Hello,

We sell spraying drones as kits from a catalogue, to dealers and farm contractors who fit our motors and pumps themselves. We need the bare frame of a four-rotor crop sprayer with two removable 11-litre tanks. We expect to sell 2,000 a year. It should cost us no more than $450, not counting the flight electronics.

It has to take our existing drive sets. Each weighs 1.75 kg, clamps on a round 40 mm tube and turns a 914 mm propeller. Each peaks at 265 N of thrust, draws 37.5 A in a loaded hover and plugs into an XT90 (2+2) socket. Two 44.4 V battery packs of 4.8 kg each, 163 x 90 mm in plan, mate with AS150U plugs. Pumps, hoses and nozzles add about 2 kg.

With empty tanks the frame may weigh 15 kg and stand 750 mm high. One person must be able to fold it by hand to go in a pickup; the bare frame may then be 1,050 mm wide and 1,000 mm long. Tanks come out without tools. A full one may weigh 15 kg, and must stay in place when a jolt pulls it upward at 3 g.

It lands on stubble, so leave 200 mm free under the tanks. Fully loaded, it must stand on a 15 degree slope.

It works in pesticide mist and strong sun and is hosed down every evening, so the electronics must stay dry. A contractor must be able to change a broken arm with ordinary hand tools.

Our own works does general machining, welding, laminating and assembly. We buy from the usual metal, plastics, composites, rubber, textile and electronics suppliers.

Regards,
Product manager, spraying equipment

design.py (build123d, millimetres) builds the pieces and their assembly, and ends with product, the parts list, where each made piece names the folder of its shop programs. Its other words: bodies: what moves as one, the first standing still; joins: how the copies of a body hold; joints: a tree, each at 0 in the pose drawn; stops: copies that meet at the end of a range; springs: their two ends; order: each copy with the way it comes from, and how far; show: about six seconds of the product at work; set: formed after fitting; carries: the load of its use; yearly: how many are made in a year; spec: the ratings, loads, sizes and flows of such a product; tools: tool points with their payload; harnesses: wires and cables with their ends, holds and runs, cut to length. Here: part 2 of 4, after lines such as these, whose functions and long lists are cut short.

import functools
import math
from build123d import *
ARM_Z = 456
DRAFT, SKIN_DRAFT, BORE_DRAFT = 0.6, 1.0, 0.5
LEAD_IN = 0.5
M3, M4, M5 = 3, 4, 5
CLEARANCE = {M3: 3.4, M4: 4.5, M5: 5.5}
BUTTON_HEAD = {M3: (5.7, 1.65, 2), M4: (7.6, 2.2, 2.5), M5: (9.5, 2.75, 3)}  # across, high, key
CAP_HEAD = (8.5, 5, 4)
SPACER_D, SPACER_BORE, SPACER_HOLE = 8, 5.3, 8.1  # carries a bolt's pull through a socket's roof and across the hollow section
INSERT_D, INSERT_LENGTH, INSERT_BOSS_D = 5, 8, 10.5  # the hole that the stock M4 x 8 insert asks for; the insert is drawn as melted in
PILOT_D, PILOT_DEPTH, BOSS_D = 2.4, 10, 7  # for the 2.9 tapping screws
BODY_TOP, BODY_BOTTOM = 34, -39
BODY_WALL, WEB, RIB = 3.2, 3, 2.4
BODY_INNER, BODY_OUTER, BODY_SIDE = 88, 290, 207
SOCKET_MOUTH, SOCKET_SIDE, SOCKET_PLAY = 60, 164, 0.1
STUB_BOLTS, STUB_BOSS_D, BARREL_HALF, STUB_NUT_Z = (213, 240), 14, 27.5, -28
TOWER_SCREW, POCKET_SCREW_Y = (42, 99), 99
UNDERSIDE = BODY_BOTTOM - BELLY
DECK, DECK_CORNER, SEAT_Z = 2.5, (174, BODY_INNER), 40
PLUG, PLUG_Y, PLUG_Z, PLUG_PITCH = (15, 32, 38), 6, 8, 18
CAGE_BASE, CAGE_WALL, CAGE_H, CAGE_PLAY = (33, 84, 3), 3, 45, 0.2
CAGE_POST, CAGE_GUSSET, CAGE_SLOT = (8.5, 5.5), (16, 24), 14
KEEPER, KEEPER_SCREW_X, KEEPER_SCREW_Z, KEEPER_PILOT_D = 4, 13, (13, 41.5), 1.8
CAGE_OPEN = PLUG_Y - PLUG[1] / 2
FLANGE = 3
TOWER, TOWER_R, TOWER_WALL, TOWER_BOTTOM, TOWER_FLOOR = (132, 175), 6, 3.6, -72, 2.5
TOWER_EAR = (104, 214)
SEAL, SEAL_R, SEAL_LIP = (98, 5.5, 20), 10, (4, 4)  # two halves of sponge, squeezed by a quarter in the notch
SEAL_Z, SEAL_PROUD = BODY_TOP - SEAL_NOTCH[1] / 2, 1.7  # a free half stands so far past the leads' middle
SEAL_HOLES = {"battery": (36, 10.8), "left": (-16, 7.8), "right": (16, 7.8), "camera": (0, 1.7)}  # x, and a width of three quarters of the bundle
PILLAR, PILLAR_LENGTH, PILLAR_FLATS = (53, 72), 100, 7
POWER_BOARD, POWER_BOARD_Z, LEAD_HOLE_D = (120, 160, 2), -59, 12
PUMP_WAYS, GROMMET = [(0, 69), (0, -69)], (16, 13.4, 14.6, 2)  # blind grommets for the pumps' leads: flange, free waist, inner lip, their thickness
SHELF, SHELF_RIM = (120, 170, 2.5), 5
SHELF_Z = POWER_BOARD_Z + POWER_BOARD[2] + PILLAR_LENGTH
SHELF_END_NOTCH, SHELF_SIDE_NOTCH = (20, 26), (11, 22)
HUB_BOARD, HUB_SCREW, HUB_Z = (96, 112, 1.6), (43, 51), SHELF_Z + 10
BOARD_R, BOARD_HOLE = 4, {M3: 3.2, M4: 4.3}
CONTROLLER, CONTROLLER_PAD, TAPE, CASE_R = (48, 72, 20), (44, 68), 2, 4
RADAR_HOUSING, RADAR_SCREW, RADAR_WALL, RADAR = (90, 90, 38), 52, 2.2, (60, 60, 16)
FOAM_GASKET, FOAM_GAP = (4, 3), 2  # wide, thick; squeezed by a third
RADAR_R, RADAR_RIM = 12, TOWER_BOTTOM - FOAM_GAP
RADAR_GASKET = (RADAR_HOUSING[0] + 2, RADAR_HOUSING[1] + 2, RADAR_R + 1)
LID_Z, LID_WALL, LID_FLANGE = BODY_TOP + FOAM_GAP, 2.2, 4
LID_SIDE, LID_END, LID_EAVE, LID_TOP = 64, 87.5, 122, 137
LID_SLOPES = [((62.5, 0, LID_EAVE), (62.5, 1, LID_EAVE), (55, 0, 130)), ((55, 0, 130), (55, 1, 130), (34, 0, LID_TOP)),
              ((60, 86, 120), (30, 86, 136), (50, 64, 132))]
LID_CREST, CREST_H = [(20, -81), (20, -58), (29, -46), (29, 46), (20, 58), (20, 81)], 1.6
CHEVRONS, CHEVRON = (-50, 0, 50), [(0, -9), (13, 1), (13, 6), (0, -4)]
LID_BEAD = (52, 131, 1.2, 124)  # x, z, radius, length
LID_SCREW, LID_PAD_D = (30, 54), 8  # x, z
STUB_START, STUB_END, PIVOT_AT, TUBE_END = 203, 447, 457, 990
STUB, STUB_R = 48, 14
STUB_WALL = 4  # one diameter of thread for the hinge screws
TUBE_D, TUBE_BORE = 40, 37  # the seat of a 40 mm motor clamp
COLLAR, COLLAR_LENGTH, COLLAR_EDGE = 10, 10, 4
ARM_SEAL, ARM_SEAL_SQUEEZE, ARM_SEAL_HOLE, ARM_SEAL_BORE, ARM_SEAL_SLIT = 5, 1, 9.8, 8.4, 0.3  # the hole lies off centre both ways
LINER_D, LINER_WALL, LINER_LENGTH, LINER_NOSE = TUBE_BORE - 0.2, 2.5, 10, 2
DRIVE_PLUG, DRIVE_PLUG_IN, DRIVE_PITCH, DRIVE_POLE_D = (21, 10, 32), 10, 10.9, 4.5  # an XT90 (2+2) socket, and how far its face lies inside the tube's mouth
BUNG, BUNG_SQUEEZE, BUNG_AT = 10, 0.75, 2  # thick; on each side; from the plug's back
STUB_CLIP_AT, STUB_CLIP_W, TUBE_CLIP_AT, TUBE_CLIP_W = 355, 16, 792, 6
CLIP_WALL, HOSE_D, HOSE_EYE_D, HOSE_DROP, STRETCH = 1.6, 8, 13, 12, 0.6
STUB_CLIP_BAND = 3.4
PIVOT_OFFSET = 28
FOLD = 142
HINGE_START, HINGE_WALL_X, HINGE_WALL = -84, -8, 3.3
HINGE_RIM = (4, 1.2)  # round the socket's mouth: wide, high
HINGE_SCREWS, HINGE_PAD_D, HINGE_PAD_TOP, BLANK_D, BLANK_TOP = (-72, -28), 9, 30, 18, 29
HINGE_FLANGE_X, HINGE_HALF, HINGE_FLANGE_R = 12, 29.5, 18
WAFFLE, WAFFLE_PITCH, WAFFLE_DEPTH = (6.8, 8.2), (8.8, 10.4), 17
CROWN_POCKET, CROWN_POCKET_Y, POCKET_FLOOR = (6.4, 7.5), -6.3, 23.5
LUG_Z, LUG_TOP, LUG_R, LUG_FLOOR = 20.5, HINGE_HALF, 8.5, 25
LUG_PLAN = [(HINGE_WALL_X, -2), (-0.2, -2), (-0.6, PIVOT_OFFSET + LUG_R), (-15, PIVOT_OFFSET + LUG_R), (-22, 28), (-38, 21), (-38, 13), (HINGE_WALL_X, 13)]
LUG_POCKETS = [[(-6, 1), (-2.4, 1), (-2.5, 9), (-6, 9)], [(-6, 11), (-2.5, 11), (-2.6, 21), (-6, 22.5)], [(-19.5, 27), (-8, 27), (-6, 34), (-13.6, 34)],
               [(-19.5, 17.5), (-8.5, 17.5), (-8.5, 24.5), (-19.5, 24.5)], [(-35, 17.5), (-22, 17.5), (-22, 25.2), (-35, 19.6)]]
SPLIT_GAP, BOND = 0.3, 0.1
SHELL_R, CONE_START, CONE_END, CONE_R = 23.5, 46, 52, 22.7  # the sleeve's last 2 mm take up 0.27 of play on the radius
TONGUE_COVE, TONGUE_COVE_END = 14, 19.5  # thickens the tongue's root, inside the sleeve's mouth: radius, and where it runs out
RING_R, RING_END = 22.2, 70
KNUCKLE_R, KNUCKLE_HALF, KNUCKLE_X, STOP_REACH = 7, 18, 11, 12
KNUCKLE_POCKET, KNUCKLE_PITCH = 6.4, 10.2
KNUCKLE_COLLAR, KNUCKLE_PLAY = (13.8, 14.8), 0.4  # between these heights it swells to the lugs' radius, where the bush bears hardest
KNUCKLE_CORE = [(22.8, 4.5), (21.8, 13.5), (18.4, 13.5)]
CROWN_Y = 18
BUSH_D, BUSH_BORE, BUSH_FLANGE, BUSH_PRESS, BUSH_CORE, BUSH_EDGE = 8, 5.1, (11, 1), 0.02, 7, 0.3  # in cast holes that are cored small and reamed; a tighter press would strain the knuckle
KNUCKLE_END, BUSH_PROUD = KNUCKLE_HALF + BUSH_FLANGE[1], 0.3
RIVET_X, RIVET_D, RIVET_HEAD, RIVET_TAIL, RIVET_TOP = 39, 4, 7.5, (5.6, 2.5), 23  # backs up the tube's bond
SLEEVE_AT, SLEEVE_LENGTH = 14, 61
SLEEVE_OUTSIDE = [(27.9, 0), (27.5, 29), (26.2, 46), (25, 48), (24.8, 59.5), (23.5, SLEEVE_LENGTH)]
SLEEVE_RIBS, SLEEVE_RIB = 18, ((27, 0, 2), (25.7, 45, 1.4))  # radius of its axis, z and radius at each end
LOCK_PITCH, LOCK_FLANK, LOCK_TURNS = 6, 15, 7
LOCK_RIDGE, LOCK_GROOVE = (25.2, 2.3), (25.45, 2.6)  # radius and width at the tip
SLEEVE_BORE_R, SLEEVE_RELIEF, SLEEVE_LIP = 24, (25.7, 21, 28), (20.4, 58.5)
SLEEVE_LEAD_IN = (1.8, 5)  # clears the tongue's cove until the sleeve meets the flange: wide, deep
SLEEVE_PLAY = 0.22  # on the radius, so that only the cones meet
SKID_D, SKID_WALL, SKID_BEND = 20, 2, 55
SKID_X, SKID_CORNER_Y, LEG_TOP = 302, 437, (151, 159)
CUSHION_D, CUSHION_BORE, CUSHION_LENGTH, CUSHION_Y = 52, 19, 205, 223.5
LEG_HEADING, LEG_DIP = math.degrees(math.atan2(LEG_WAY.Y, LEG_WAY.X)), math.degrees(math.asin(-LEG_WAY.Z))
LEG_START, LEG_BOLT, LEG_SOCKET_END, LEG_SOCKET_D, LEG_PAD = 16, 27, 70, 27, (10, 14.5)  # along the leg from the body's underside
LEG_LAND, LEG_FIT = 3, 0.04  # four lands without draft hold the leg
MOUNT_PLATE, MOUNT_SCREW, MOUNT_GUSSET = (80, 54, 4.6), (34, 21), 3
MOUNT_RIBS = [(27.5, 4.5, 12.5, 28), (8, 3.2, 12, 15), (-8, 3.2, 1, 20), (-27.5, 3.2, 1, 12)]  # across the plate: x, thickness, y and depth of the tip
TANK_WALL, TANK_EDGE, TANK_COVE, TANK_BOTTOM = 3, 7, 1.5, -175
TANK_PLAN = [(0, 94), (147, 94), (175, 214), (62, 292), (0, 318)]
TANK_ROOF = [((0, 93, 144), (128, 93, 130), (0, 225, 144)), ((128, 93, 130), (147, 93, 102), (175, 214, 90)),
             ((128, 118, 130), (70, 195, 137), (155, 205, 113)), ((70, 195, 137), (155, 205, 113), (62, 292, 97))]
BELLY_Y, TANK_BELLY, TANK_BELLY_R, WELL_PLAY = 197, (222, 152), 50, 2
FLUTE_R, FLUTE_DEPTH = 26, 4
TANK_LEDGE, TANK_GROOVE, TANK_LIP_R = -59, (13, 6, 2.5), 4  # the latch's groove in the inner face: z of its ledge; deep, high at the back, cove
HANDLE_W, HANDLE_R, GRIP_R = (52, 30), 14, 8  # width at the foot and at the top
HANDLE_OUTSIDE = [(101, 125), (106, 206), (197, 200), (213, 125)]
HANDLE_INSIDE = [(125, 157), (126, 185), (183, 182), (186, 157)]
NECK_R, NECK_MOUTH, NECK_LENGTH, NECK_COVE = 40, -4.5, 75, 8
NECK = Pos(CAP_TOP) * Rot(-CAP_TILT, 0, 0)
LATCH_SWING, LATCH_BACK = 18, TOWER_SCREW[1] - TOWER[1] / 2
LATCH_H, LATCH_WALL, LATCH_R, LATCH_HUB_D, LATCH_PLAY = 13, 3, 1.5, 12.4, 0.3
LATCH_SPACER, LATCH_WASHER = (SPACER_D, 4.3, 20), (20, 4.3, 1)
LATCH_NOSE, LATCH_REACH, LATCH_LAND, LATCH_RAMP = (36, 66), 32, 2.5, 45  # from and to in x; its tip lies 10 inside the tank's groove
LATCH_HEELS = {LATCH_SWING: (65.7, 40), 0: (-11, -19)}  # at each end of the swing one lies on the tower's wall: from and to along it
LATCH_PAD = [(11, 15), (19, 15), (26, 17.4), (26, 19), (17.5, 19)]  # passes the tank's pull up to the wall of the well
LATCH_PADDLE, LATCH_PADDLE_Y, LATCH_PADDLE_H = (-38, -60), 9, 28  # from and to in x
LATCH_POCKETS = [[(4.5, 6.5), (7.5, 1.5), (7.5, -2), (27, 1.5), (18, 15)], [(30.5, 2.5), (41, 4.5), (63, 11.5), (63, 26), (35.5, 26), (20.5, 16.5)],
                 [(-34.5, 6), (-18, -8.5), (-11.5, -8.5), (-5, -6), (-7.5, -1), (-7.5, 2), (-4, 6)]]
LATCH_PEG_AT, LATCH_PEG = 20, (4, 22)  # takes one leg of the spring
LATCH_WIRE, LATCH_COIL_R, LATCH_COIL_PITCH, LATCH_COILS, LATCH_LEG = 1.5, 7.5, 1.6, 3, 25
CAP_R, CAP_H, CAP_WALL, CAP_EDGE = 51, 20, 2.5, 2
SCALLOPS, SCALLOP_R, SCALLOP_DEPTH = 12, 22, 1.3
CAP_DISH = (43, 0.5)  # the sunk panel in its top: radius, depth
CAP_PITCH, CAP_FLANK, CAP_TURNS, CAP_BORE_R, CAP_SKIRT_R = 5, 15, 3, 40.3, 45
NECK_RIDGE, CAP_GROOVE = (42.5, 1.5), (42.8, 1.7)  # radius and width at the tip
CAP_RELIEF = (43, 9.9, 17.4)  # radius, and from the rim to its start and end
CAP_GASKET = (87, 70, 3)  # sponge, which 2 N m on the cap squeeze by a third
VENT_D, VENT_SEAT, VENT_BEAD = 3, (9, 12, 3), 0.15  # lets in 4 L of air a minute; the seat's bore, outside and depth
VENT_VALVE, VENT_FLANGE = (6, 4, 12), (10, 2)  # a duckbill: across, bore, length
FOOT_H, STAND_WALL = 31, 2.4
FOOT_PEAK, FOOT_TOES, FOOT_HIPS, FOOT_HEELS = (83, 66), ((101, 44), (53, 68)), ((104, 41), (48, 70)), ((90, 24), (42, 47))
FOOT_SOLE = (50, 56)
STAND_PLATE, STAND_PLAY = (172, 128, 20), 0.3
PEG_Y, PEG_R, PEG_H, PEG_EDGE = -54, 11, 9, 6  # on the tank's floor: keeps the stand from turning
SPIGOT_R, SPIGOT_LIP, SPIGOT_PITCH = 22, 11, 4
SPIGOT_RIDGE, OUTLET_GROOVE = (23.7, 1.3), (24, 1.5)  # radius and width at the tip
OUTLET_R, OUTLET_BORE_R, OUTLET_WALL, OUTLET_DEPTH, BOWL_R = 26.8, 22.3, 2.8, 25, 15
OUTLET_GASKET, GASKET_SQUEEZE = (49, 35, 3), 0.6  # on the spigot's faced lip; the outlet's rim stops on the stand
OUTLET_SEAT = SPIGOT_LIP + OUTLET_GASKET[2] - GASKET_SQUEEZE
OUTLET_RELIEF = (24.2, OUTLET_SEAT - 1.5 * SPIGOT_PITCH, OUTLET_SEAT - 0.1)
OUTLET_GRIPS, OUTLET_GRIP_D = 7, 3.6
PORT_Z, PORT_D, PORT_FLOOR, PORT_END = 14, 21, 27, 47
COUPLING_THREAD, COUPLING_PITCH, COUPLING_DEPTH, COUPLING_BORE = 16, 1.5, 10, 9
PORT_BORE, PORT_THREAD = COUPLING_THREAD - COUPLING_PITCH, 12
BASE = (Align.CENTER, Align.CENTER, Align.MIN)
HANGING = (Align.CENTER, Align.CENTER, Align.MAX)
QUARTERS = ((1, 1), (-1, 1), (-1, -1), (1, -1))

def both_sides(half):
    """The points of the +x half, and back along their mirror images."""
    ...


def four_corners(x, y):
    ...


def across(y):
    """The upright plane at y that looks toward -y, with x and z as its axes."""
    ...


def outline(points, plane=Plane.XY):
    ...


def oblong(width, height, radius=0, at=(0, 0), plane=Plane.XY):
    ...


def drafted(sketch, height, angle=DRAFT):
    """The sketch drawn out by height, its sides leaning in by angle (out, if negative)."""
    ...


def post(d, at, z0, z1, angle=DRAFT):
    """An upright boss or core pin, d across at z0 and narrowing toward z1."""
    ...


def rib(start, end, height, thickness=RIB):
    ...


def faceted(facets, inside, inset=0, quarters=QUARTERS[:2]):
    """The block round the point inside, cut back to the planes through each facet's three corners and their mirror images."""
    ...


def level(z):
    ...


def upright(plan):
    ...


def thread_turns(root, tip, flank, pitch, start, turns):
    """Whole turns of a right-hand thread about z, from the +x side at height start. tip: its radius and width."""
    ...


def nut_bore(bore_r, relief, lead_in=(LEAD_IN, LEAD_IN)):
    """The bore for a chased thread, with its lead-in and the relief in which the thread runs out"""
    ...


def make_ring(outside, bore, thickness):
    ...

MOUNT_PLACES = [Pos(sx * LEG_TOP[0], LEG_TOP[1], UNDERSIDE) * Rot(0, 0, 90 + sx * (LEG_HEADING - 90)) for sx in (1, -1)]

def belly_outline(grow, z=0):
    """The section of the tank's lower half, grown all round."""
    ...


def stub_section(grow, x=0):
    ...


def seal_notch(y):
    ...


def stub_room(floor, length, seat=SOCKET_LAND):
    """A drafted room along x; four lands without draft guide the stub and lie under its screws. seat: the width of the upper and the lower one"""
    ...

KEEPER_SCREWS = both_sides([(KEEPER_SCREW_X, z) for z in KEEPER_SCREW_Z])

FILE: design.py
def make_plug_keeper():
    """The fixing piece that shuts the cage; its foot fills the slot in the mount's base."""
    middle, height = (CAGE_H + CAGE_BASE[2]) / 2, CAGE_H - CAGE_BASE[2]
    reach, rise = CAGE_GUSSET
    with BuildPart() as gussets:
        add([drafted(oblong(RIB + 0.4, rise, at=at), KEEPER + reach) for at in both_sides([(PLUG[0] / 3, rise / 2 + 2)])])
        split(bisect_by=Plane((0, rise + 2, KEEPER), z_dir=(0, -reach, -rise)))
    with BuildPart() as keeper:
        add(drafted(oblong(CAGE_SLOT - 2 * CAGE_PLAY, KEEPER, at=(0, KEEPER / 2)), CAGE_BASE[1] / 2 + CAGE_OPEN))
        add(gussets.part)
        extrude(oblong(CAGE_BASE[0], height, 2, (0, middle)), amount=KEEPER)
        add([drafted(oblong(RIB - 0.6, height - 4, at=at, plane=Plane.XY.offset(KEEPER)), KEEPER, 2) for at in both_sides([(PLUG[0] / 3, middle)])])
        with Locations(KEEPER_SCREWS):
            Hole(PILOT_D / 2)
    return keeper.part


# ---------------------------------------------------------------- tower

RADAR_SCREWS = [(RADAR_SCREW, 0), (0, RADAR_SCREW), (-RADAR_SCREW, 0), (0, -RADAR_SCREW)]


def make_tower():
    """The tub for the electrics, between the battery pockets; its ears lie under the end bodies."""
    waist, floor = Plane.XY.offset(UNDERSIDE), TOWER_BOTTOM + TOWER_FLOOR
    with BuildPart() as tower:
        add([drafted(oblong(*TOWER, TOWER_R, plane=waist), z - UNDERSIDE) for z in (BODY_TOP, TOWER_BOTTOM)])
        fillet(tower.faces().sort_by(Axis.Z)[0].edges(), TOWER_WALL)
        extrude(oblong(*TOWER_EAR, TOWER_R, plane=waist), amount=-FLANGE)
        with BuildPart(mode=Mode.SUBTRACT) as room:
            add(drafted(oblong(*(size - 2 * TOWER_WALL for size in TOWER), TOWER_R - 3, plane=Plane.XY.offset(floor)), BODY_TOP - floor, -DRAFT))
            fillet(room.faces().sort_by(Axis.Z)[0].edges(), 1.2)
        add([seal_notch(sy * BODY_INNER) for sy in (1, -1)], mode=Mode.SUBTRACT)
        # the power board lies on eight bosses
        add([post(INSERT_BOSS_D, at, floor, POWER_BOARD_Z, SKIN_DRAFT) for at in four_corners(*PILLAR)])
        add([post(BOSS_D, at, floor, POWER_BOARD_Z, SKIN_DRAFT) for at in RADAR_SCREWS])
        add([post(BOSS_D, at, TOWER_BOTTOM, RADAR_RIM, SKIN_DRAFT) for at in RADAR_SCREWS])
        add([post(PILOT_D, at, RADAR_RIM, TOWER_BOTTOM + PILOT_DEPTH) for at in RADAR_SCREWS], mode=Mode.SUBTRACT)
        with Locations(Plane.XY.offset(POWER_BOARD_Z)), Locations(four_corners(*PILLAR)):
            Hole(INSERT_D / 2, INSERT_LENGTH + 2)
        with Locations(four_corners(*TOWER_SCREW)):
            Hole(CLEARANCE[M4] / 2)
        with Locations((0, 0), *PUMP_WAYS):
            Hole(LEAD_HOLE_D / 2)
    return tower.part


def make_cable_seal():
    """Half of the block that closes round the leads between tower and end body, at its free size; z = 0 is the split"""
    width, thickness, height = SEAL
    with BuildPart() as seal:
        Box(*SEAL, align=HANGING)
        fillet(seal.faces().sort_by(Axis.Z)[0].edges().filter_by(Axis.Y), SEAL_R)
        with GridLocations(0, thickness + SEAL_LIP[1], 1, 2):
            Box(width + 2 * SEAL_LIP[0], SEAL_LIP[1], height, align=HANGING)
        with BuildSketch(Plane.XZ):
            for x, d in SEAL_HOLES.values():
                SlotCenterPoint((x, 0), (x, SEAL_PROUD), d)
        extrude(amount=height, both=True, mode=Mode.SUBTRACT)
    return seal.part


def make_shelf():
    """Carries the hub board and the flight controller, and takes the lid's screws"""
    width, length, thickness = SHELF
    screw_x, screw_z = LID_SCREW[0], LID_SCREW[1] - SHELF_Z
    with BuildPart() as shelf:
        add(drafted(oblong(width, length, TOWER_R), thickness + SHELF_RIM, SKIN_DRAFT))
        add(drafted(oblong(width - 4, length - 4, TOWER_R - 2, plane=Plane.XY.offset(thickness)), SHELF_RIM, -SKIN_DRAFT), mode=Mode.SUBTRACT)
        for at in four_corners(screw_x, (length - PILOT_DEPTH) / 2):
            add(drafted(oblong(BOSS_D, PILOT_DEPTH, at=at), screw_z + BOSS_D / 2, SKIN_DRAFT))
            add(drafted(oblong(BOSS_D - 4, PILOT_DEPTH - 4, at=at), screw_z - BOSS_D / 2, SKIN_DRAFT), mode=Mode.SUBTRACT)
        for side in (1, -1):
            add(drafted(oblong(SHELF_END_NOTCH[0], 2 * SHELF_END_NOTCH[1], 8, (0, side * length / 2)), screw_z, -SKIN_DRAFT), mode=Mode.SUBTRACT)
            add(drafted(oblong(2 * SHELF_SIDE_NOTCH[0], SHELF_SIDE_NOTCH[1], 5, (side * width / 2, 0)), screw_z, -SKIN_DRAFT), mode=Mode.SUBTRACT)
            with Locations(across(side * length / 2)), Locations(both_sides([(screw_x, screw_z)])):
                Hole(PILOT_D / 2, PILOT_DEPTH - 1.5)
        add([post(BOSS_D - 0.5, at, 0, HUB_Z - SHELF_Z, SKIN_DRAFT) for at in four_corners(*HUB_SCREW)])
        add([post(PILOT_D, at, HUB_Z - SHELF_Z, 1.4) for at in four_corners(*HUB_SCREW)], mode=Mode.SUBTRACT)
        with Locations(four_corners(*PILLAR)):
            Hole(CLEARANCE[M4] / 2)
    return shelf.part


def lid_body(inset):
    lean = (LID_EAVE - LID_Z) * math.tan(math.radians(SKIN_DRAFT))
    walls = [((LID_SIDE, 0, LID_Z), (LID_SIDE, 1, LID_Z), (LID_SIDE - lean, 0, LID_EAVE)), ((0, LID_END, LID_Z), (1, LID_END, LID_Z), (0, LID_END - lean, LID_EAVE))]
    with BuildPart() as body:
        add(faceted([*walls, *LID_SLOPES, level(LID_TOP)], (0, 0, LID_EAVE), inset, QUARTERS))
        split(bisect_by=Plane.XY.offset(LID_Z))
        fillet([edge for edge in body.edges() if abs(edge.tangent_at().Z) > 0.99], TOWER_R - 1 - inset)
    return body.part


def make_tower_lid():
    bead_x, bead_z, bead_r, bead_length = LID_BEAD
    with BuildPart() as lid:
        add(lid_body(0))
        add(drafted(oblong(TOWER[0] + 2, TOWER[1] + 0.4, TOWER_R, plane=Plane.XY.offset(LID_Z)), LID_FLANGE, SKIN_DRAFT))
        add(drafted(outline(both_sides(LID_CREST), Plane.XY.offset(LID_TOP)), CREST_H, 15))
        with BuildSketch(Plane.XY.offset(LID_TOP)), Locations([(0, y) for y in CHEVRONS]):
            Polygon(*both_sides(CHEVRON), align=None)
        extrude(amount=CREST_H, mode=Mode.SUBTRACT)
        with Locations(Plane.XZ), Locations(both_sides([(bead_x, bead_z - bead_r / 2)])):
            Cylinder(1.5 * bead_r, bead_length)
        screws = [across(sy * LID_END) * Pos(at) for sy in (1, -1) for at in both_sides([LID_SCREW])]
        with Locations(screws):
            Cylinder(LID_PAD_D / 2, 2 * LEAD_IN)
        add(lid_body(LID_WALL), mode=Mode.SUBTRACT)
        with Locations(screws):
            Hole(CLEARANCE[M3] / 2, 2 * LID_WALL)
    return lid.part


def foam_frame(width, length, radius):
    band, thickness = FOAM_GASKET
    with BuildPart() as gasket:
        with BuildSketch():
            RectangleRounded(width, length, radius)
            RectangleRounded(width - 2 * band, length - 2 * band, radius - band, mode=Mode.SUBTRACT)
        extrude(amount=thickness)
    return gasket.part


def make_lid_gasket():
    """Stuck under the lid's flange; it seals on the tower's rim"""
    return foam_frame(*TOWER, TOWER_R)


def make_radar_gasket():
    """Stuck under the tower; the radar housing's rim seals on it"""
    return foam_frame(*RADAR_GASKET)


def make_controller_pad():
    """Foam tape that holds the flight controller and damps it"""
    return make_case(*CONTROLLER_PAD, TAPE)


def make_radar_housing():
    """Hangs under the tower; z = 0 is its rim"""
    width, length, depth = RADAR_HOUSING
    with BuildPart() as housing:
        with BuildSketch():
            for turn in (0, 90):
                SlotCenterToCenter(2 * RADAR_SCREW, 12, rotation=turn)
        extrude(amount=-RADAR_WALL)
        for inset, mode in ((0, Mode.ADD), (RADAR_WALL, Mode.SUBTRACT)):
            with BuildPart(mode=mode) as cup:
                add(drafted(oblong(width - 2 * inset, length - 2 * inset, 12 - inset), inset - depth, 2 * SKIN_DRAFT))
                fillet(cup.faces().sort_by(Axis.Z)[0].edges(), TOWER_R - inset)
        with Locations(RADAR_SCREWS):
            Hole(CLEARANCE[M3] / 2)
    return housing.part


def make_power_board():
    """Joins both batteries and feeds the four drives"""
    with BuildPart() as board:
        extrude(oblong(*POWER_BOARD[:2], BOARD_R), amount=POWER_BOARD[2])
        with Locations((0, 0), *PUMP_WAYS):
            Hole(LEAD_HOLE_D / 2)
        with Locations(four_corners(*PILLAR)):
            Hole(BOARD_HOLE[M4] / 2)
    return board.part


def make_hub_board():
    """Two 5 V converters and the sockets of controller, sensors, spray gear and video radio"""
    with BuildPart() as board:
        extrude(oblong(*HUB_BOARD[:2], BOARD_R), amount=HUB_BOARD[2])
        with Locations(four_corners(*HUB_SCREW)):
            Hole(BOARD_HOLE[M3] / 2)
    return board.part


# ---------------------------------------------------------------- arm

SLEEVE_SEAT = Plane.YZ.offset(SLEEVE_AT).location
RIVET_SEAT = Pos(RIVET_X, RIVET_TOP) * Rot(-90, 0, 0)
HINGE_SIDES = [Rot(turn, 0, 0) for turn in (0, 90, 180, 270)]


def make_arm_stub():
    with BuildPart() as stub:
        extrude(stub_section(0), amount=STUB_END - STUB_START)
        extrude(stub_section(-STUB_WALL), amount=STUB_END - STUB_START, mode=Mode.SUBTRACT)
        with Locations([(x - STUB_START, 0) for x in STUB_BOLTS]):
            Hole(CLEARANCE[M5] / 2)
            Cylinder(SPACER_HOLE / 2, STUB, align=BASE, mode=Mode.SUBTRACT)
        with Locations([side * Pos(PIVOT_AT + x - STUB_START, 0) for side in HINGE_SIDES for x in HINGE_SCREWS]):
            Cylinder(M4 / 2, STUB, align=BASE, mode=Mode.SUBTRACT)
    return stub.part


def make_root_collar():
    with BuildPart() as collar:
        add(drafted(stub_section(COLLAR), COLLAR_LENGTH, 3))
        fillet(collar.faces().sort_by(Axis.X)[-1].edges(), COLLAR_EDGE)
        extrude(stub_section(-STRETCH), amount=COLLAR_LENGTH, mode=Mode.SUBTRACT)
    return collar.part


ARM_SEAL_OUTLINE = (*[STUB + 2 * (ARM_SEAL_SQUEEZE - STUB_WALL)] * 2, STUB_R + ARM_SEAL_SQUEEZE - STUB_WALL)


def make_arm_seal():
    """Slit, so that it closes round the lead. Pressed in flush, it plugs the stub's inner end and keeps the lead off the bolts"""
    with BuildPart() as seal:
        extrude(oblong(*ARM_SEAL_OUTLINE), amount=ARM_SEAL)
        with Locations((ARM_SEAL_HOLE, ARM_SEAL_HOLE)):
            Hole(ARM_SEAL_BORE / 2)
            Box(STUB, ARM_SEAL_SLIT, ARM_SEAL, align=(Align.MIN, Align.CENTER, Align.MIN), mode=Mode.SUBTRACT)
    return seal.part


def make_tube_liner():
    """Bonded into the tube at the hinge: its round nose keeps the lead off the sawn carbon. z = 0 is the tube's end"""
    with BuildPart() as liner:
        add([post(LINER_D, (0, 0), 0, LINER_LENGTH, SKIN_DRAFT), post(LINER_D, (0, 0), 0, -LINER_NOSE, 10)])
        add(post(LINER_D - 2 * LINER_WALL, (0, 0), -LINER_NOSE, LINER_LENGTH, SKIN_DRAFT), mode=Mode.SUBTRACT)
        rims = liner.edges().filter_by(GeomType.CIRCLE).group_by(Axis.Z)
        fillet(rims[0] + rims[-1], LINER_WALL / 3)
    return liner.part


BUNG_D, BUNG_WINDOW = TUBE_BORE + 2 * BUNG_SQUEEZE, (DRIVE_PLUG[0] - 2 * BUNG_SQUEEZE, DRIVE_PLUG[1] - 2 * BUNG_SQUEEZE, 2)


def make_plug_bung():
    """Sponge that holds the drive's plug clear of the carbon; both pull out of the tube for plugging"""
    with BuildPart() as bung:
        with BuildSketch():
            Circle(BUNG_D / 2)
            RectangleRounded(*BUNG_WINDOW, mode=Mode.SUBTRACT)
        extrude(amount=BUNG)
    return bung.part


def hose_clip(size, radius, width, band):
    """A band round the arm with an eye for the 8 mm spray hose under it."""
    with BuildPart() as clip:
        with BuildSketch(Plane.YZ):
            Rectangle(HOSE_D, size / 2 + HOSE_DROP, align=(Align.CENTER, Align.MAX))
            with Locations((0, -size / 2 - HOSE_DROP)):
                Circle(HOSE_EYE_D / 2)
                Circle(HOSE_D / 2, mode=Mode.SUBTRACT)
        extrude(amount=TUBE_CLIP_W)
        for grow, length, mode in ((band, TUBE_CLIP_W, Mode.ADD), (CLIP_WALL, width, Mode.ADD), (-STRETCH, width, Mode.SUBTRACT)):
            with BuildSketch(Plane.YZ):
                RectangleRounded(size + 2 * grow, size + 2 * grow, radius + grow) if radius else Circle(size / 2 + grow)
            extrude(amount=length, mode=mode)
    return clip.part


def make_stub_clip():
    return hose_clip(STUB, STUB_R, STUB_CLIP_W, STUB_CLIP_BAND)


def make_tube_clip():
    return hose_clip(TUBE_D, None, TUBE_CLIP_W, CLIP_WALL)


@functools.cache
def threaded_shell(side):
    """Half of the barrel that the sleeve closes: three turns of thread, then a cone"""
    bore = TUBE_D / 2 + BOND * (side > 0)
    with BuildPart() as shell:
        with BuildSketch(Plane.XZ):
            Polygon((0, bore), (0, SHELL_R), (CONE_START, SHELL_R), (CONE_END, CONE_R), (CONE_END, bore), align=None)
            if side < 0:
                with Locations((TONGUE_COVE_END, SHELL_R)):
                    Rectangle(TONGUE_COVE_END - HINGE_FLANGE_X + LEAD_IN, TONGUE_COVE, align=(Align.MAX, Align.MIN))
                    Circle(TONGUE_COVE, align=(Align.CENTER, Align.MIN), mode=Mode.SUBTRACT)
        revolve(axis=Axis.X)
        for turn in thread_turns(SHELL_R - 0.3, LOCK_RIDGE, LOCK_FLANK, LOCK_PITCH, 0, 3):
            add(SLEEVE_SEAT * Rot(0, 0, 180 * (side > 0)) * Pos(0, 0, LOCK_PITCH / 2 if side > 0 else LOCK_PITCH) * turn)
        split(bisect_by=Plane((0, side * SPLIT_GAP, 0), z_dir=(0, side, 0)))
    return shell.part


def hinge_socket():
    return stub_room(STUB_END - PIVOT_AT, HINGE_START)


def knuckle(grow):
    """The eye round the pivot with a collar at each end, grown all round."""
    foot, top = KNUCKLE_COLLAR
    upper = [(KNUCKLE_R + grow, foot - grow), (LUG_R + grow, top - grow), (LUG_R + grow, KNUCKLE_HALF + grow), (0, KNUCKLE_HALF + grow)]
    with BuildPart() as eye:
        with BuildSketch(across(PIVOT_OFFSET)):
            Polygon(*upper, *[(r, -z) for r, z in reversed(upper)], align=None)
        revolve(axis=Axis((0, PIVOT_OFFSET, 0), (0, 0, 1)))
    return eye.part


def hinge_envelope():
    """What flanges and lugs keep within, seen along the arm."""
    with BuildPart() as envelope:
        with BuildSketch(Plane.YZ):
            RectangleRounded(2 * HINGE_HALF, 2 * HINGE_HALF, HINGE_FLANGE_R)
            Rectangle(2 * PIVOT_OFFSET, 2 * LUG_TOP, align=(Align.MIN, Align.CENTER))
        extrude(amount=HINGE_START, both=True)
    return envelope.part


FLANGE_MIDDLE = (HINGE_FLANGE_X + HINGE_WALL_X) / 2
LUG_UNDERSIDE = Plane((0, PIVOT_OFFSET - BUSH_D / 2, LUG_Z), z_dir=(0, -math.tan(math.radians(DRAFT)), 1))


def crown_pockets():
    """The floors of the pockets in the upper face of the fixed half's flange and lug."""
    floor = Plane.XY.offset(POCKET_FLOOR)
    return [*(outline(pocket, Plane.XY.offset(LUG_FLOOR)) for pocket in LUG_POCKETS),
            *(oblong(*CROWN_POCKET, 1, (FLANGE_MIDDLE + side * WAFFLE_PITCH[0] / 2, CROWN_POCKET_Y), floor) for side in (1, -1))]

def fixed_hinge_blank():
    """Socket for the stub, waffled flange, two ribbed lugs and the threaded tongue in which the tube lies."""
    flange_w, lean = HINGE_FLANGE_X - HINGE_WALL_X, math.tan(math.radians(DRAFT))
    with BuildPart() as barrel:
        extrude(stub_section(HINGE_WALL, HINGE_START), amount=-HINGE_START)
        extrude(stub_section(HINGE_WALL + HINGE_RIM[1], HINGE_START), amount=HINGE_RIM[0])
        split(bisect_by=Plane((HINGE_WALL_X + LEAD_IN, 0, 0), z_dir=(-1, -lean, 0)))
        add(knuckle(KNUCKLE_PLAY), mode=Mode.SUBTRACT)
        add([side * post(HINGE_PAD_D, (x, 0), STUB / 2, HINGE_PAD_TOP, 3) for side in HINGE_SIDES for x in HINGE_SCREWS])
        add([side * post(BLANK_D, (sum(HINGE_SCREWS) / 2, 0), STUB / 2, BLANK_TOP, 3) for side in HINGE_SIDES[::2]])
    with BuildPart() as lug:
        with BuildSketch(Plane.XY.offset(LUG_Z - LEAD_IN), mode=Mode.PRIVATE) as plan:
            Polygon(*LUG_PLAN, align=None)
            fillet(plan.vertices().sort_by_distance(LUG_PLAN[3])[0], LUG_R / 2)
        add([drafted(plan.sketch, HINGE_HALF - LUG_Z + 1, SKIN_DRAFT), post(2 * LUG_R + 0.2, (0, PIVOT_OFFSET), LUG_Z - LEAD_IN, HINGE_HALF, SKIN_DRAFT)])
        split(bisect_by=LUG_UNDERSIDE)
    with BuildPart() as butt:  # the ring on which tube and folding half bear when the arm is straight
        Cylinder(SHELL_R - 0.3, -HINGE_WALL_X, rotation=(0, 90, 0), align=HANGING)
        split(bisect_by=Plane((0, -SPLIT_GAP, 0), z_dir=(-1, -lean, 0)))
        with BuildSketch(), Locations((0, PIVOT_OFFSET)):
            Circle(KNUCKLE_R + KNUCKLE_PLAY)
        extrude(amount=LUG_Z, both=True, mode=Mode.SUBTRACT)
    with BuildPart() as waffle:
        add([drafted(oblong(*WAFFLE, 1, at.position + (FLANGE_MIDDLE, 0), across(-HINGE_HALF)), -WAFFLE_DEPTH) for at in GridLocations(*WAFFLE_PITCH, 2, 5).local_locations])
        Cylinder(SHELL_R, 2 * flange_w, rotation=(0, 90, 0), mode=Mode.SUBTRACT)
    with BuildPart() as half:
        add([drafted(oblong(flange_w, 4 * HINGE_HALF, at=(FLANGE_MIDDLE, 0), plane=across(-SPLIT_GAP)), HINGE_HALF), lug.part, lug.part.mirror(Plane.XY)])
        add(hinge_envelope(), mode=Mode.INTERSECT)
        add(barrel.part)
        add(butt.part)
        Cylinder(TUBE_BORE / 2, 2 * flange_w, rotation=(0, 90, 0), mode=Mode.SUBTRACT)
        with Locations((0, 0), (-RIB - flange_w, 0)):
            Cylinder(TUBE_D / 2, flange_w, rotation=(0, 90, 0), align=BASE, mode=Mode.SUBTRACT)
        add(hinge_socket(), mode=Mode.SUBTRACT)
        add(drafted(stub_section(1.3, HINGE_START), 3 * LEAD_IN, 45), mode=Mode.SUBTRACT)
        with Locations([side * Pos(x, 0) for side in HINGE_SIDES[:2] for x in HINGE_SCREWS]):
            Hole(CLEARANCE[M4] / 2)
        with Locations((0, PIVOT_OFFSET)):
            Hole(BUSH_CORE / 2)
        pockets = [drafted(floor, HINGE_HALF + 1 - POCKET_FLOOR, -SKIN_DRAFT) for floor in crown_pockets()]
        add([waffle.part, *pockets, *(pocket.mirror(Plane.XY) for pocket in pockets)], mode=Mode.SUBTRACT)
        add(threaded_shell(-1))
    return half.part


def folding_hinge_blank():
    """Bonded and riveted on the tube: the knuckle with its stop, the rest of the flange, the other half of the thread, and a ring round the tube."""
    flank = STUB / 2 + HINGE_WALL - PIVOT_OFFSET
    stop = [tuple(Vector(-reach, flank).rotate(Axis.Z, -FOLD) + (0, PIVOT_OFFSET))[:2] for reach in (STOP_REACH, KNUCKLE_R - 1)]
    with BuildPart() as pockets:
        for at in GridLocations(0, KNUCKLE_PITCH, 1, 3).local_locations:
            add(drafted(oblong(2 * KNUCKLE_X, KNUCKLE_POCKET, at=at.position + (KNUCKLE_X + WEB, 0), plane=Plane.XZ), -2 * PIVOT_OFFSET, -DRAFT))
    with BuildPart() as crown:
        foot = Plane.XY.offset(KNUCKLE_HALF)
        add(drafted(oblong(KNUCKLE_X, 2 * CROWN_Y, at=(KNUCKLE_X / 2, 0), plane=foot), KNUCKLE_HALF, SKIN_DRAFT))
        add(drafted(oblong(KNUCKLE_X - 2 * RIB, CROWN_Y - 2 * RIB, 1, (KNUCKLE_X / 2, CROWN_Y / 2), foot), KNUCKLE_HALF, -SKIN_DRAFT), mode=Mode.SUBTRACT)
        add(hinge_envelope(), mode=Mode.INTERSECT)
        split(bisect_by=Plane.ZX.offset(SPLIT_GAP))
    with BuildPart() as half:
        extrude(outline([(0, SPLIT_GAP), (KNUCKLE_X + LEAD_IN, SPLIT_GAP), (KNUCKLE_X + 0.1, CROWN_Y + 1), *stop, (0, PIVOT_OFFSET)]), amount=KNUCKLE_HALF, both=True)
        add(pockets.part, mode=Mode.SUBTRACT)
        extrude(outline([(0, SPLIT_GAP), (KNUCKLE_R + LEAD_IN, SPLIT_GAP), (KNUCKLE_R, PIVOT_OFFSET), (0, PIVOT_OFFSET)]), amount=KNUCKLE_HALF, both=True)
        add([crown.part, crown.part.mirror(Plane.XY)])
        Cylinder(SHELL_R - 1, 4 * KNUCKLE_X, rotation=(0, 90, 0), mode=Mode.SUBTRACT)
        add(knuckle(0))
        add(threaded_shell(1))
        for side in (1, -1):
            add(drafted(outline([(y, side * z) for y, z in KNUCKLE_CORE][::side], Plane.YZ.offset(-KNUCKLE_R)), 2 * KNUCKLE_R - RIB), mode=Mode.SUBTRACT)
        with BuildSketch(Plane.YZ.offset(CONE_END)), Locations(Rot(0, 0, 180)):
            Circle(RING_R)
            Circle(TUBE_D / 2 + BOND, mode=Mode.SUBTRACT)
        extrude(amount=RING_END - CONE_END)
        with Locations((CONE_END, SPLIT_GAP, 0)):
            Box(2 * LEAD_IN, TUBE_D, 2 * TUBE_D, align=(Align.CENTER, Align.MAX, Align.CENTER), mode=Mode.SUBTRACT)
        with Locations(RIVET_SEAT):
            CounterSinkHole(RIVET_D / 2, RIVET_HEAD / 2, RIVET_D, 120)
        add([post(BUSH_CORE, (0, PIVOT_OFFSET), side * KNUCKLE_HALF, 0) for side in (1, -1)], mode=Mode.SUBTRACT)
    return half.part


def with_reamed_pivot(blank):
    with BuildPart() as half:
        add(blank)
        with Locations((0, PIVOT_OFFSET)):
            Hole(BUSH_D / 2)
    return half.part


def make_fixed_hinge_half():
    return with_reamed_pivot(fixed_hinge_blank())


def make_folding_hinge_half():
    return with_reamed_pivot(folding_hinge_blank())


def sleeve_blank():
    """The lock sleeve as it leaves the mould, with stock in the bore for its thread."""
    lip_r, lip_z = SLEEVE_LIP
    (r0, z0, thick), (r1, z1, thin) = SLEEVE_RIB
    cone_mouth = CONE_START - SLEEVE_PLAY * (CONE_END - CONE_START) / (SHELL_R - CONE_R)
    with BuildPart() as sleeve:
        with BuildSketch(Plane.XZ):
            Polygon(*SLEEVE_OUTSIDE, (lip_r, SLEEVE_LENGTH), (lip_r, lip_z), (RING_R + 0.25, lip_z), (CONE_R, CONE_END - SLEEVE_AT),
                    (SHELL_R + SLEEVE_PLAY, cone_mouth - SLEEVE_AT), (SLEEVE_BORE_R, 0), align=None)
        revolve(axis=Axis.Z)
        with BuildPart(mode=Mode.PRIVATE) as grip:
            for r, z, size in ((r0, z0, thick), (r1, z1, thin)):
                with BuildSketch(Plane.XY.offset(z)), Locations((r, 0)):
                    Ellipse(0.75 * size, 1.2 * size, rotation=180)
            loft()
        with PolarLocations(0, SLEEVE_RIBS, 180 / SLEEVE_RIBS):
            add(grip.part)
    return sleeve.part


def make_lock_sleeve():
    """The nut that locks an arm: its thread takes both hinge halves, and its cone squeezes the tongue onto the tube."""
    with BuildPart() as sleeve:
        add(sleeve_blank())
        add(nut_bore(SLEEVE_BORE_R, SLEEVE_RELIEF, SLEEVE_LEAD_IN), mode=Mode.SUBTRACT)
        for turn in thread_turns(SHELL_R - 0.3, LOCK_GROOVE, LOCK_FLANK, LOCK_PITCH, -LOCK_PITCH, 5):
            add(turn, mode=Mode.SUBTRACT)
    return sleeve.part


def make_arm_tube():
    with BuildPart() as tube:
        add(make_ring(TUBE_D, TUBE_BORE, TUBE_END - PIVOT_AT))
        with Locations(across(TUBE_D / 2)), Locations((0, RIVET_X)):
            Hole(RIVET_D / 2, RIVET_D)
    return tube.part


def flanged_bush(length, bore):
    """Flanged bush; z = 0 is the face under the flange."""
    flange_d, flange = BUSH_FLANGE
    with BuildPart() as bush:
        Cylinder((BUSH_D + BUSH_PRESS) / 2, length, align=BASE)
        chamfer(bush.edges().sort_by(Axis.Z)[-1], BUSH_EDGE)
        Cylinder(flange_d / 2, flange, align=HANGING)
        Hole(bore / 2)
    return bush.part


BUSH_LENGTHS = {"Pivot bush": LUG_TOP + BUSH_PROUD - KNUCKLE_END, "Pivot nut": LUG_TOP - KNUCKLE_END, "Knuckle bush": KNUCKLE_HALF + KNUCKLE_END}


def make_pivot_bush():
    """Pressed into the upper lug from above."""
    return flanged_bush(BUSH_LENGTHS["Pivot bush"], BUSH_BORE)


def make_pivot_nut():
    """A tapped bush, pressed into the lower lug from below."""
    return flanged_bush(BUSH_LENGTHS["Pivot nut"], M5)


def make_knuckle_bush():
    """Runs right through the knuckle, and turns between the two brass bushes"""
    return flanged_bush(BUSH_LENGTHS["Knuckle bush"], BUSH_BORE)


# ---------------------------------------------------------------- skids

LEG_SEAT = Rot(0, 90 + LEG_DIP, 0)  # in a skid mount: z runs down the leg
RUNNER = Pos(SKID_X, 0, CUSHION_D / 2)
LEG_ENDS = [RUNNER.inverse() * Pos(0, 0, ARM_Z) * turn * place * LEG_SEAT for turn, place in zip((Rot(0, 0, 0), Rot(0, 0, 180)), MOUNT_PLACES)]
SKID_PATH = [(LEG_ENDS[0] * Pos(0, 0, LEG_START)).position, Vector(0, SKID_CORNER_Y), Vector(0, -SKID_CORNER_Y), (LEG_ENDS[1] * Pos(0, 0, LEG_START)).position]


def make_skid():
    """One tube, bent twice; the origin is the middle of the runner."""
    with BuildPart() as skid:
        with BuildLine():
            FilletPolyline(*SKID_PATH, radius=SKID_BEND)
        with BuildSketch(Plane(LEG_ENDS[0]).offset(LEG_START)):
            Circle(SKID_D / 2)
            Circle(SKID_D / 2 - SKID_WALL, mode=Mode.SUBTRACT)
        sweep()
        with Locations([end * Pos(0, 0, LEG_BOLT) * Rot(90, 0, 0) for end in LEG_ENDS]):
            Hole(CLEARANCE[M4] / 2, SKID_D)
    return skid.part


def leg_socket():
    with BuildPart() as socket:
        add(post(SKID_D + 3 * SOCKET_PLAY, (0, 0), LEG_START, 2 * LEG_SOCKET_END, -BORE_DRAFT))
        with PolarLocations((SKID_D + LEG_FIT) / 2, 4):
            Box(SKID_D, LEG_LAND, 2 * LEG_SOCKET_END, align=(Align.MIN, Align.CENTER, Align.MIN), mode=Mode.SUBTRACT)
    return LEG_SEAT * socket.part


def skid_mount_blank():
    """A plate under the body with a slanted socket for one leg; z = 0 is its upper face."""
    length, width, thickness = MOUNT_PLATE
    tip = (LEG_SEAT * Pos(0, 0, LEG_SOCKET_END - 4)).position
    with BuildPart() as mount:
        with Locations(LEG_SEAT * Pos(0, 0, LEG_SOCKET_END)):
            Cylinder(LEG_SOCKET_D / 2, LEG_SOCKET_END + SKID_D, align=HANGING)
        with BuildPart():
            add([drafted(oblong(length, 2 * thickness, plane=Plane.XZ), side * width / 2) for side in (1, -1)])
            extrude(oblong(length, width, 6), amount=-thickness, mode=Mode.INTERSECT)
        split(bisect_by=Plane.XY, keep=Keep.BOTTOM)
        extrude(outline([(2 - length / 2, -1), (tip.X, tip.Z), (0, -1)], Plane.XZ), amount=MOUNT_GUSSET / 2, both=True)
        for x, rib_w, y, depth in MOUNT_RIBS:
            with BuildPart():
                add(drafted(oblong(rib_w, depth - 1, at=(x, -(depth + 1) / 2), plane=Plane.XZ), 1 - width / 2))
                split(bisect_by=Plane((0, y, -depth), z_dir=(0, thickness + 3 - depth, width / 2 - 1 - y)))
                mirror(about=Plane.XZ)
        with Locations(LEG_SEAT * Pos(0, 0, LEG_BOLT) * Rot(90, 0, 0)):
            Cylinder(LEG_PAD[0] / 2, 2 * LEG_PAD[1])
            Hole(CLEARANCE[M4] / 2, SKID_D)
        add(leg_socket(), mode=Mode.SUBTRACT)
        add(LEG_SEAT * post(SKID_D, (0, 0), LEG_START - WEB, -SKID_D, -SKIN_DRAFT), mode=Mode.SUBTRACT)
    return mount.part


def make_skid_mount():
    with BuildPart() as mount:
        add(skid_mount_blank())
        with Locations(four_corners(*MOUNT_SCREW)):
            Hole(CLEARANCE[M4] / 2, MOUNT_PLATE[2])
    return mount.part


def make_skid_cushion():
    return make_ring(CUSHION_D, CUSHION_BORE, CUSHION_LENGTH)


# ---------------------------------------------------------------- tank


SPIGOT = Pos(0, BELLY_Y, TANK_BOTTOM - FLANGE) * Rot(0, 180, 0)


def floor_edge(tank, radius, inset):
    circles = tank.edges().filter_by(GeomType.CIRCLE).filter_by_position(Axis.Z, TANK_BOTTOM + inset - 0.1, TANK_BOTTOM + inset + 0.1)
    return [edge for edge in circles if abs(edge.radius - radius) < 0.1]


def latch_groove(inset):
    """Runs out through both corners, so that the mould's halves draw from it; its roof slopes, and drains inside"""
    depth, height, cove = TANK_GROOVE
    rise = 2 * depth * math.tan(math.radians(LATCH_RAMP))
    with BuildSketch(Plane.YZ) as section:
        with Locations((BELLY_Y - TANK_BELLY[1] / 2 + depth, TANK_LEDGE)):
            Polygon((-2 * depth, 0), (0, 0), (0, height), (-2 * depth, height + rise), align=None)
        fillet(section.vertices(), cove)
        if inset:
            offset(amount=inset)
    with BuildPart() as groove:
        add(drafted(section.sketch, TANK_BELLY[0] / 2, -SKIN_DRAFT))
        mirror(about=Plane.YZ)
    return groove.part


@functools.cache
def tank_body(inset):
    """The tank as a solid, or the room in it."""
    with BuildPart() as handle:
        with BuildSketch(Plane.YZ) as arch:
            Polygon(*reversed(HANDLE_OUTSIDE), align=None)
            Polygon(*reversed(HANDLE_INSIDE), align=None, mode=Mode.SUBTRACT)
            for corners, radius in ((HANDLE_OUTSIDE[1:3], HANDLE_R), (HANDLE_INSIDE, GRIP_R)):
                fillet([arch.vertices().sort_by_distance(at)[0] for at in corners], radius)
            if inset:
                offset(amount=-inset)
        extrude(amount=HANDLE_W[0], both=True)
        flank = ((HANDLE_W[0] / 2, *HANDLE_OUTSIDE[0]), (HANDLE_W[0] / 2, *HANDLE_OUTSIDE[3]), (HANDLE_W[1] / 2, *HANDLE_OUTSIDE[1]))
        add(faceted([flank], (0, *HANDLE_INSIDE[1]), inset), mode=Mode.INTERSECT)
        flanks = handle.faces().sort_by(Axis.X)
        fillet([edge for face in (flanks[0], flanks[-1]) for edge in face.edges() if edge.center().Z > HANDLE_INSIDE[0][1] + TANK_EDGE], TANK_EDGE - inset)
    with BuildPart() as tank:
        add(faceted([*upright(TANK_PLAN), *TANK_ROOF, level(SEAT_Z)], (0, BELLY_Y, 2 * SEAT_Z), inset))
        fillet(tank.edges(), TANK_EDGE - inset)
        extrude(belly_outline(-inset, SEAT_Z + TANK_EDGE), amount=TANK_BOTTOM + inset - SEAT_Z - TANK_EDGE)
        fillet(tank.edges(Select.NEW), TANK_COVE + inset)
        with BuildPart(mode=Mode.SUBTRACT):  # a flute down each flank
            with BuildSketch(Plane.XZ, mode=Mode.PRIVATE) as flute:
                SlotCenterPoint((0, TANK_BOTTOM), (0, 0), 2 * (FLUTE_R + inset))
                split(bisect_by=Plane.YZ)
            add(Pos(TANK_BELLY[0] / 2 + FLUTE_R - FLUTE_DEPTH, BELLY_Y) * revolve(flute.sketch, Axis.Z, mode=Mode.PRIVATE))
            mirror(about=Plane.YZ)
        fillet(tank.faces().sort_by(Axis.Z)[0].edges(), TANK_EDGE - inset)
        add(latch_groove(inset), mode=Mode.SUBTRACT)
        fillet(tank.edges(Select.NEW), TANK_LIP_R - inset)
        add(handle.part)
        fillet(tank.edges(Select.NEW), TANK_COVE + inset)
        with Locations(NECK * Pos(0, 0, NECK_MOUTH + inset)):
            Cylinder(NECK_R - inset, NECK_LENGTH, align=HANGING)
        fillet(tank.edges(Select.NEW), NECK_COVE + inset)
        with Locations((0, BELLY_Y + PEG_Y, TANK_BOTTOM + inset)):  # peg and spigot lie on the mould's parting
            Cylinder(PEG_R - inset, PEG_H, align=HANGING)
        fillet(floor_edge(tank.part, PEG_R - inset, inset), LEAD_IN + inset)
        fillet(tank.faces().sort_by(Axis.Z)[0].edges(), PEG_EDGE - inset)
        with Locations(SPIGOT * Pos(0, 0, SPIGOT_LIP + inset)):
            Cylinder(SPIGOT_R - inset, 2 * SPIGOT_LIP, align=HANGING)
        fillet(floor_edge(tank.part, SPIGOT_R - inset, inset), TANK_COVE + inset)
    return tank.part


def tank_threads():
    neck = thread_turns(NECK_R - 0.3, NECK_RIDGE, CAP_FLANK, CAP_PITCH, CAP_PITCH / 3 - CAP_H, 2)
    spigot = thread_turns(SPIGOT_R - 0.3, SPIGOT_RIDGE, CAP_FLANK, SPIGOT_PITCH, SPIGOT_PITCH / 3, 2)
    return [place * Rot(0, 0, 120) * turn for place, turns in ((NECK, neck), (SPIGOT, spigot)) for turn in turns]


def make_tank():
    with BuildPart() as tank:
        add(tank_body(0))
        for turn in tank_threads():
            add(turn)
        add(tank_body(TANK_WALL), mode=Mode.SUBTRACT)
    return tank.part


def cap_blank():
    """A scalloped grip round an inner skirt, as it leaves the mould; z = 0 is its top."""
    lean = CAP_H * math.tan(math.radians(SKIN_DRAFT))
    grip, seat, boss, rim = CAP_R - CAP_WALL - lean, VENT_SEAT[0] / 2, VENT_SEAT[1] / 2, -CAP_WALL - VENT_SEAT[2]
    with BuildPart() as cap:
        add(post(2 * CAP_R, (0, 0), -CAP_H, 0, SKIN_DRAFT))
        fillet(cap.edges().sort_by(Axis.Z)[-1], CAP_EDGE)
        with PolarLocations(CAP_R + SCALLOP_R - SCALLOP_DEPTH, SCALLOPS, 180 / SCALLOPS):
            add(post(2 * SCALLOP_R, (0, 0), -CAP_H, 0, -SKIN_DRAFT), mode=Mode.SUBTRACT)
        add(post(2 * CAP_DISH[0], (0, 0), 0, -CAP_DISH[1], 45), mode=Mode.SUBTRACT)
        with BuildSketch(Plane.XZ):
            Polygon((CAP_SKIRT_R, -CAP_H), (grip, -CAP_H), (grip - lean, -CAP_WALL), (CAP_SKIRT_R + lean, -CAP_WALL), align=None)
            Polygon((0, -CAP_H), (CAP_BORE_R - 0.1, -CAP_H), (CAP_BORE_R - lean, -CAP_WALL), (boss + 0.1, -CAP_WALL), (boss, rim), (seat + VENT_BEAD, rim),
                    (seat - VENT_BEAD, rim + LEAD_IN), (seat, -CAP_WALL - VENT_FLANGE[1]), (seat, -CAP_WALL), (VENT_D / 2, -CAP_WALL), (VENT_D / 2, 0), (0, 0), align=None)
        revolve(axis=Axis.Z, mode=Mode.SUBTRACT)
    return cap.part


def make_tank_cap():
    with BuildPart() as cap:
        add(cap_blank())
        add(Pos(0, 0, -CAP_H) * nut_bore(CAP_BORE_R, CAP_RELIEF), mode=Mode.SUBTRACT)
        for turn in thread_turns(NECK_R - 0.3, CAP_GROOVE, CAP_FLANK, CAP_PITCH, -CAP_H - CAP_PITCH, 4):
            add(turn, mode=Mode.SUBTRACT)
    return cap.part


def make_cap_gasket():
    return make_ring(*CAP_GASKET)


def foot(inset):
    """One faceted foot of the stand, or the room in it."""
    peak, toes, sole = (*FOOT_PEAK, 0), [(*at, -FOOT_H) for at in FOOT_TOES], (*FOOT_SOLE, -FOOT_H)
    hips, heels = ([(*at, 0) for at in pair] for pair in (FOOT_HIPS, FOOT_HEELS))
    facets = [(peak, *toes), (*heels, sole), level(-FOOT_H), level(inset)]
    facets += upright([(hips[0][0] - 1, 0), (hips[0][0] - 1, 1)])  # a land for the gate
    for toe, hip, heel in zip(toes, hips, heels):
        facets += [(peak, hip, toe), (hip, heel, toe)]
    return faceted(facets, (Vector(toes[0]) + toes[1] + heels[0] + heels[1]) / 4, inset, QUARTERS[:1])


def make_tank_stand():
    """Four feet on a plate that the outlet clamps under the tank; z = 0 is the tank's bottom."""
    with BuildPart() as stand:
        extrude(oblong(*STAND_PLATE), amount=-FLANGE)
        for inset, mode in ((0, Mode.ADD), (STAND_WALL, Mode.SUBTRACT)):
            with BuildPart(mode=mode):
                add(foot(inset))
                mirror(about=Plane.YZ)
                mirror(about=Plane.XZ)
        Hole(SPIGOT_RIDGE[0] + STAND_PLAY)
        with BuildSketch():
            SlotCenterPoint((0, PEG_Y - PEG_R), (0, PEG_Y), 2 * (PEG_R + LEAD_IN))
        extrude(amount=-FLANGE, mode=Mode.SUBTRACT)
    return stand.part


PORT = Plane.YZ.offset(PORT_END).location * Pos(0, PORT_Z)  # z points out of the port


def port_core(past):
    """The port's bore; its lower part runs on under the gasket's seat into the bowl."""
    with BuildPart() as core:
        add(PORT * post(PORT_BORE - 0.8, (0, 0), BOWL_R / 2 - PORT_END, past, -BORE_DRAFT))
        with Locations(Pos(PORT_FLOOR, 0, OUTLET_SEAT + 2) * Rot(0, SKIN_DRAFT, 0)):
            Box(PORT_FLOOR, PORT_D, PORT_D, align=(Align.MAX, Align.CENTER, Align.MAX), mode=Mode.SUBTRACT)
    return core.part


def outlet_room():
    with BuildPart() as room:
        add([post(2 * OUTLET_BORE_R - 0.2, (0, 0), 0, OUTLET_SEAT), post(2 * BOWL_R, (0, 0), OUTLET_SEAT, OUTLET_DEPTH - OUTLET_WALL, SKIN_DRAFT)])
    return room.part


def outlet_blank():
    """The outlet as it leaves the mould, with stock for its threads"""
    with BuildPart() as outlet:
        for z in (0, OUTLET_SEAT + OUTLET_WALL):
            add(post(2 * OUTLET_R, (0, 0), PORT_Z, z, SKIN_DRAFT))
            with PolarLocations(OUTLET_R, OUTLET_GRIPS, 45, 270, endpoint=True):
                add(post(OUTLET_GRIP_D, (0, 0), PORT_Z, z, SKIN_DRAFT))
        add(post(2 * (BOWL_R + OUTLET_WALL), (0, 0), PORT_Z, OUTLET_DEPTH, SKIN_DRAFT))
        with Locations(PORT):
            Cylinder(PORT_D / 2, PORT_END - BOWL_R / 2, align=HANGING)
        add([outlet_room(), port_core(1)], mode=Mode.SUBTRACT)
    return outlet.part


def make_tank_outlet():
    """A screw cap with a bowl and a side port; it comes off by hand with the strainer in it. z = 0 is its rim"""
    with BuildPart() as outlet:
        add(outlet_blank())
        add(nut_bore(OUTLET_BORE_R, OUTLET_RELIEF), mode=Mode.SUBTRACT)
        for turn in thread_turns(SPIGOT_R - 0.3, OUTLET_GROOVE, CAP_FLANK, SPIGOT_PITCH, -SPIGOT_PITCH / 2, 3):
            add(Rot(0, 0, 180) * turn, mode=Mode.SUBTRACT)
        with Locations(PORT):
            Hole(COUPLING_THREAD / 2, PORT_THREAD)
    return outlet.part


def make_outlet_gasket():
    return make_ring(*OUTLET_GASKET)


LATCH_RAMP_FACE = Plane((0, LATCH_REACH, LATCH_LAND - LATCH_H)).rotated((-LATCH_RAMP, 0, 0))
LATCH_HUB_END = LATCH_PLAY - LATCH_SPACER[2]
LATCH_LEG_SLANT = math.degrees(math.asin((LATCH_BACK - LATCH_COIL_R - LATCH_WIRE / 3) / LATCH_LEG))
LATCH_SPRING_SEAT = Pos(0, 0, LATCH_HUB_END + LATCH_WIRE / 2) * Rot(0, 0, -90 - LATCH_LEG_SLANT)


def latch_bore(mouth):
    """Half of the hub's bore, from its middle out to the lead-in at the height mouth."""
    middle = LATCH_HUB_END / 2
    with BuildPart() as bore:
        add(post(SPACER_D + 2 * SOCKET_PLAY, (0, 0), middle, mouth, -BORE_DRAFT))
        add(post(SPACER_D + 3 * LEAD_IN, (0, 0), mouth, mouth + math.copysign(2 * LEAD_IN, middle - mouth), 45))
    return bore.part


def make_tank_latch():
    """The tank's floor swings it aside by the ramp on its nose; a finger on the paddle frees the tank"""
    (root, end), face = LATCH_PADDLE, LATCH_PADDLE_Y
    open_heel, shut_heel = ([point(Rot(0, 0, angle), x, -LATCH_BACK)[:2] for x in span] for angle, span in LATCH_HEELS.items())
    corners = [(root, face), (0, face), *[(x, LATCH_REACH) for x in LATCH_NOSE], *open_heel, (0, -LATCH_HUB_D / 2 - LEAD_IN), *shut_heel, (root, face - LATCH_WALL)]
    peg = point(LATCH_SPRING_SEAT, LATCH_COIL_R + (LATCH_WIRE + LATCH_PEG[0]) / 2, -LATCH_PEG_AT)[:2]
    with BuildSketch() as plan:
        Polygon(*reversed(corners), align=None)
        fillet(plan.vertices().filter_by_position(Axis.X, root + 1, 2 * LATCH_NOSE[1]), LATCH_R)
    with BuildPart() as pockets:
        add([drafted(outline(pocket, Plane.XY.offset(-LATCH_WALL)), -LATCH_H, -DRAFT) for pocket in LATCH_POCKETS])
        split(bisect_by=LATCH_RAMP_FACE.offset(-LATCH_WALL), keep=Keep.BOTTOM)
        fillet(pockets.edges(), LATCH_R)
    with BuildPart() as latch:
        add(drafted(plan.sketch, -LATCH_H))
        split(bisect_by=LATCH_RAMP_FACE, keep=Keep.BOTTOM)
        add(pockets.part, mode=Mode.SUBTRACT)
        add([post(LATCH_HUB_D, (0, 0), 0, LATCH_HUB_END), post(LATCH_PEG[0], peg, -LATCH_PEG[1], 0, -DRAFT), drafted(outline(LATCH_PAD), FLANGE, SKIN_DRAFT),
             rib((root, face - LATCH_WALL / 2), (end, face - LATCH_WALL / 2), -LATCH_PADDLE_H, LATCH_WALL + 2 * LEAD_IN)])
        add([latch_bore(z) for z in (0, LATCH_HUB_END)], mode=Mode.SUBTRACT)
    return latch.part


def make_latch_spring():
    """Sits on the latch's hub, its lower leg on the peg and its upper one on the tower's wall; opening winds it tighter"""
    with BuildLine():
        turn = Helix(LATCH_COIL_PITCH, LATCH_COIL_PITCH, LATCH_COIL_R)
    with BuildSketch(Plane(turn @ 0, z_dir=(0, 1, 0))) as wire:
        Circle(LATCH_WIRE / 2)
    with BuildPart() as spring:
        with Locations([(0, 0, k * LATCH_COIL_PITCH) for k in range(LATCH_COILS)]):
            add(sweep(wire.sketch, turn, is_frenet=True, mode=Mode.PRIVATE))
        extrude(wire.sketch, amount=-LATCH_LEG)
        extrude(Pos(0, 0, LATCH_COILS * LATCH_COIL_PITCH) * wire.sketch, amount=LATCH_LEG)
    return spring.part


# ---------------------------------------------------------------- bought parts


def make_button_screw(d, length):
    head_d, head_h, key = BUTTON_HEAD[d]
    with BuildPart() as screw:
        with BuildSketch(Plane.XZ):
            with BuildLine():
                Polyline((0.3 * head_d, head_h), (0, head_h), (0, -length), (0.38 * d, -length), (d / 2, 0.12 * d - length), (d / 2, 0), (head_d / 2, 0), (head_d / 2, 0.15 * head_h))
                RadiusArc((head_d / 2, 0.15 * head_h), (0.3 * head_d, head_h), -head_d / 2)
            make_face()
        revolve(axis=Axis.Z)
        with BuildSketch(Plane.XY.offset(0.3 * head_h)):
            RegularPolygon(key / 2, 6, major_radius=False)
        extrude(amount=head_h, mode=Mode.SUBTRACT)
    return screw.part


def make_cap_screw(d, length):
    head_d, head_h, key = CAP_HEAD
    with BuildPart() as screw:
        Cylinder(head_d / 2, head_h, align=BASE)
        Cylinder(d / 2, length, align=HANGING)
        rims = screw.edges().filter_by(GeomType.CIRCLE).sort_by(Axis.Z)
        chamfer([rims[0], rims[-1]], LEAD_IN)
        with BuildSketch(Plane.XY.offset(head_h / 2)):
            RegularPolygon(key / 2, 6, major_radius=False)
        extrude(amount=head_h, mode=Mode.SUBTRACT)
    return screw.part


def make_tapping_screw(d, length):
    with BuildPart() as screw:
        Cylinder(0.95 * d, 0.83 * d, align=BASE)
        fillet(screw.edges().sort_by(Axis.Z)[-1], 0.4 * d)
        with BuildSketch(Plane.XZ):
            Polygon((0, 0), (0, -length), (0.1 * d, -length), (d / 2, 0.8 * d - length), (d / 2, 0), align=None)
        revolve(axis=Axis.Z)
        for turn in (0, 90):
            with Locations(Pos(0, 0, 0.4 * d) * Rot(0, 0, turn)):
                Box(d, d / 4, d, align=BASE, mode=Mode.SUBTRACT)
    return screw.part
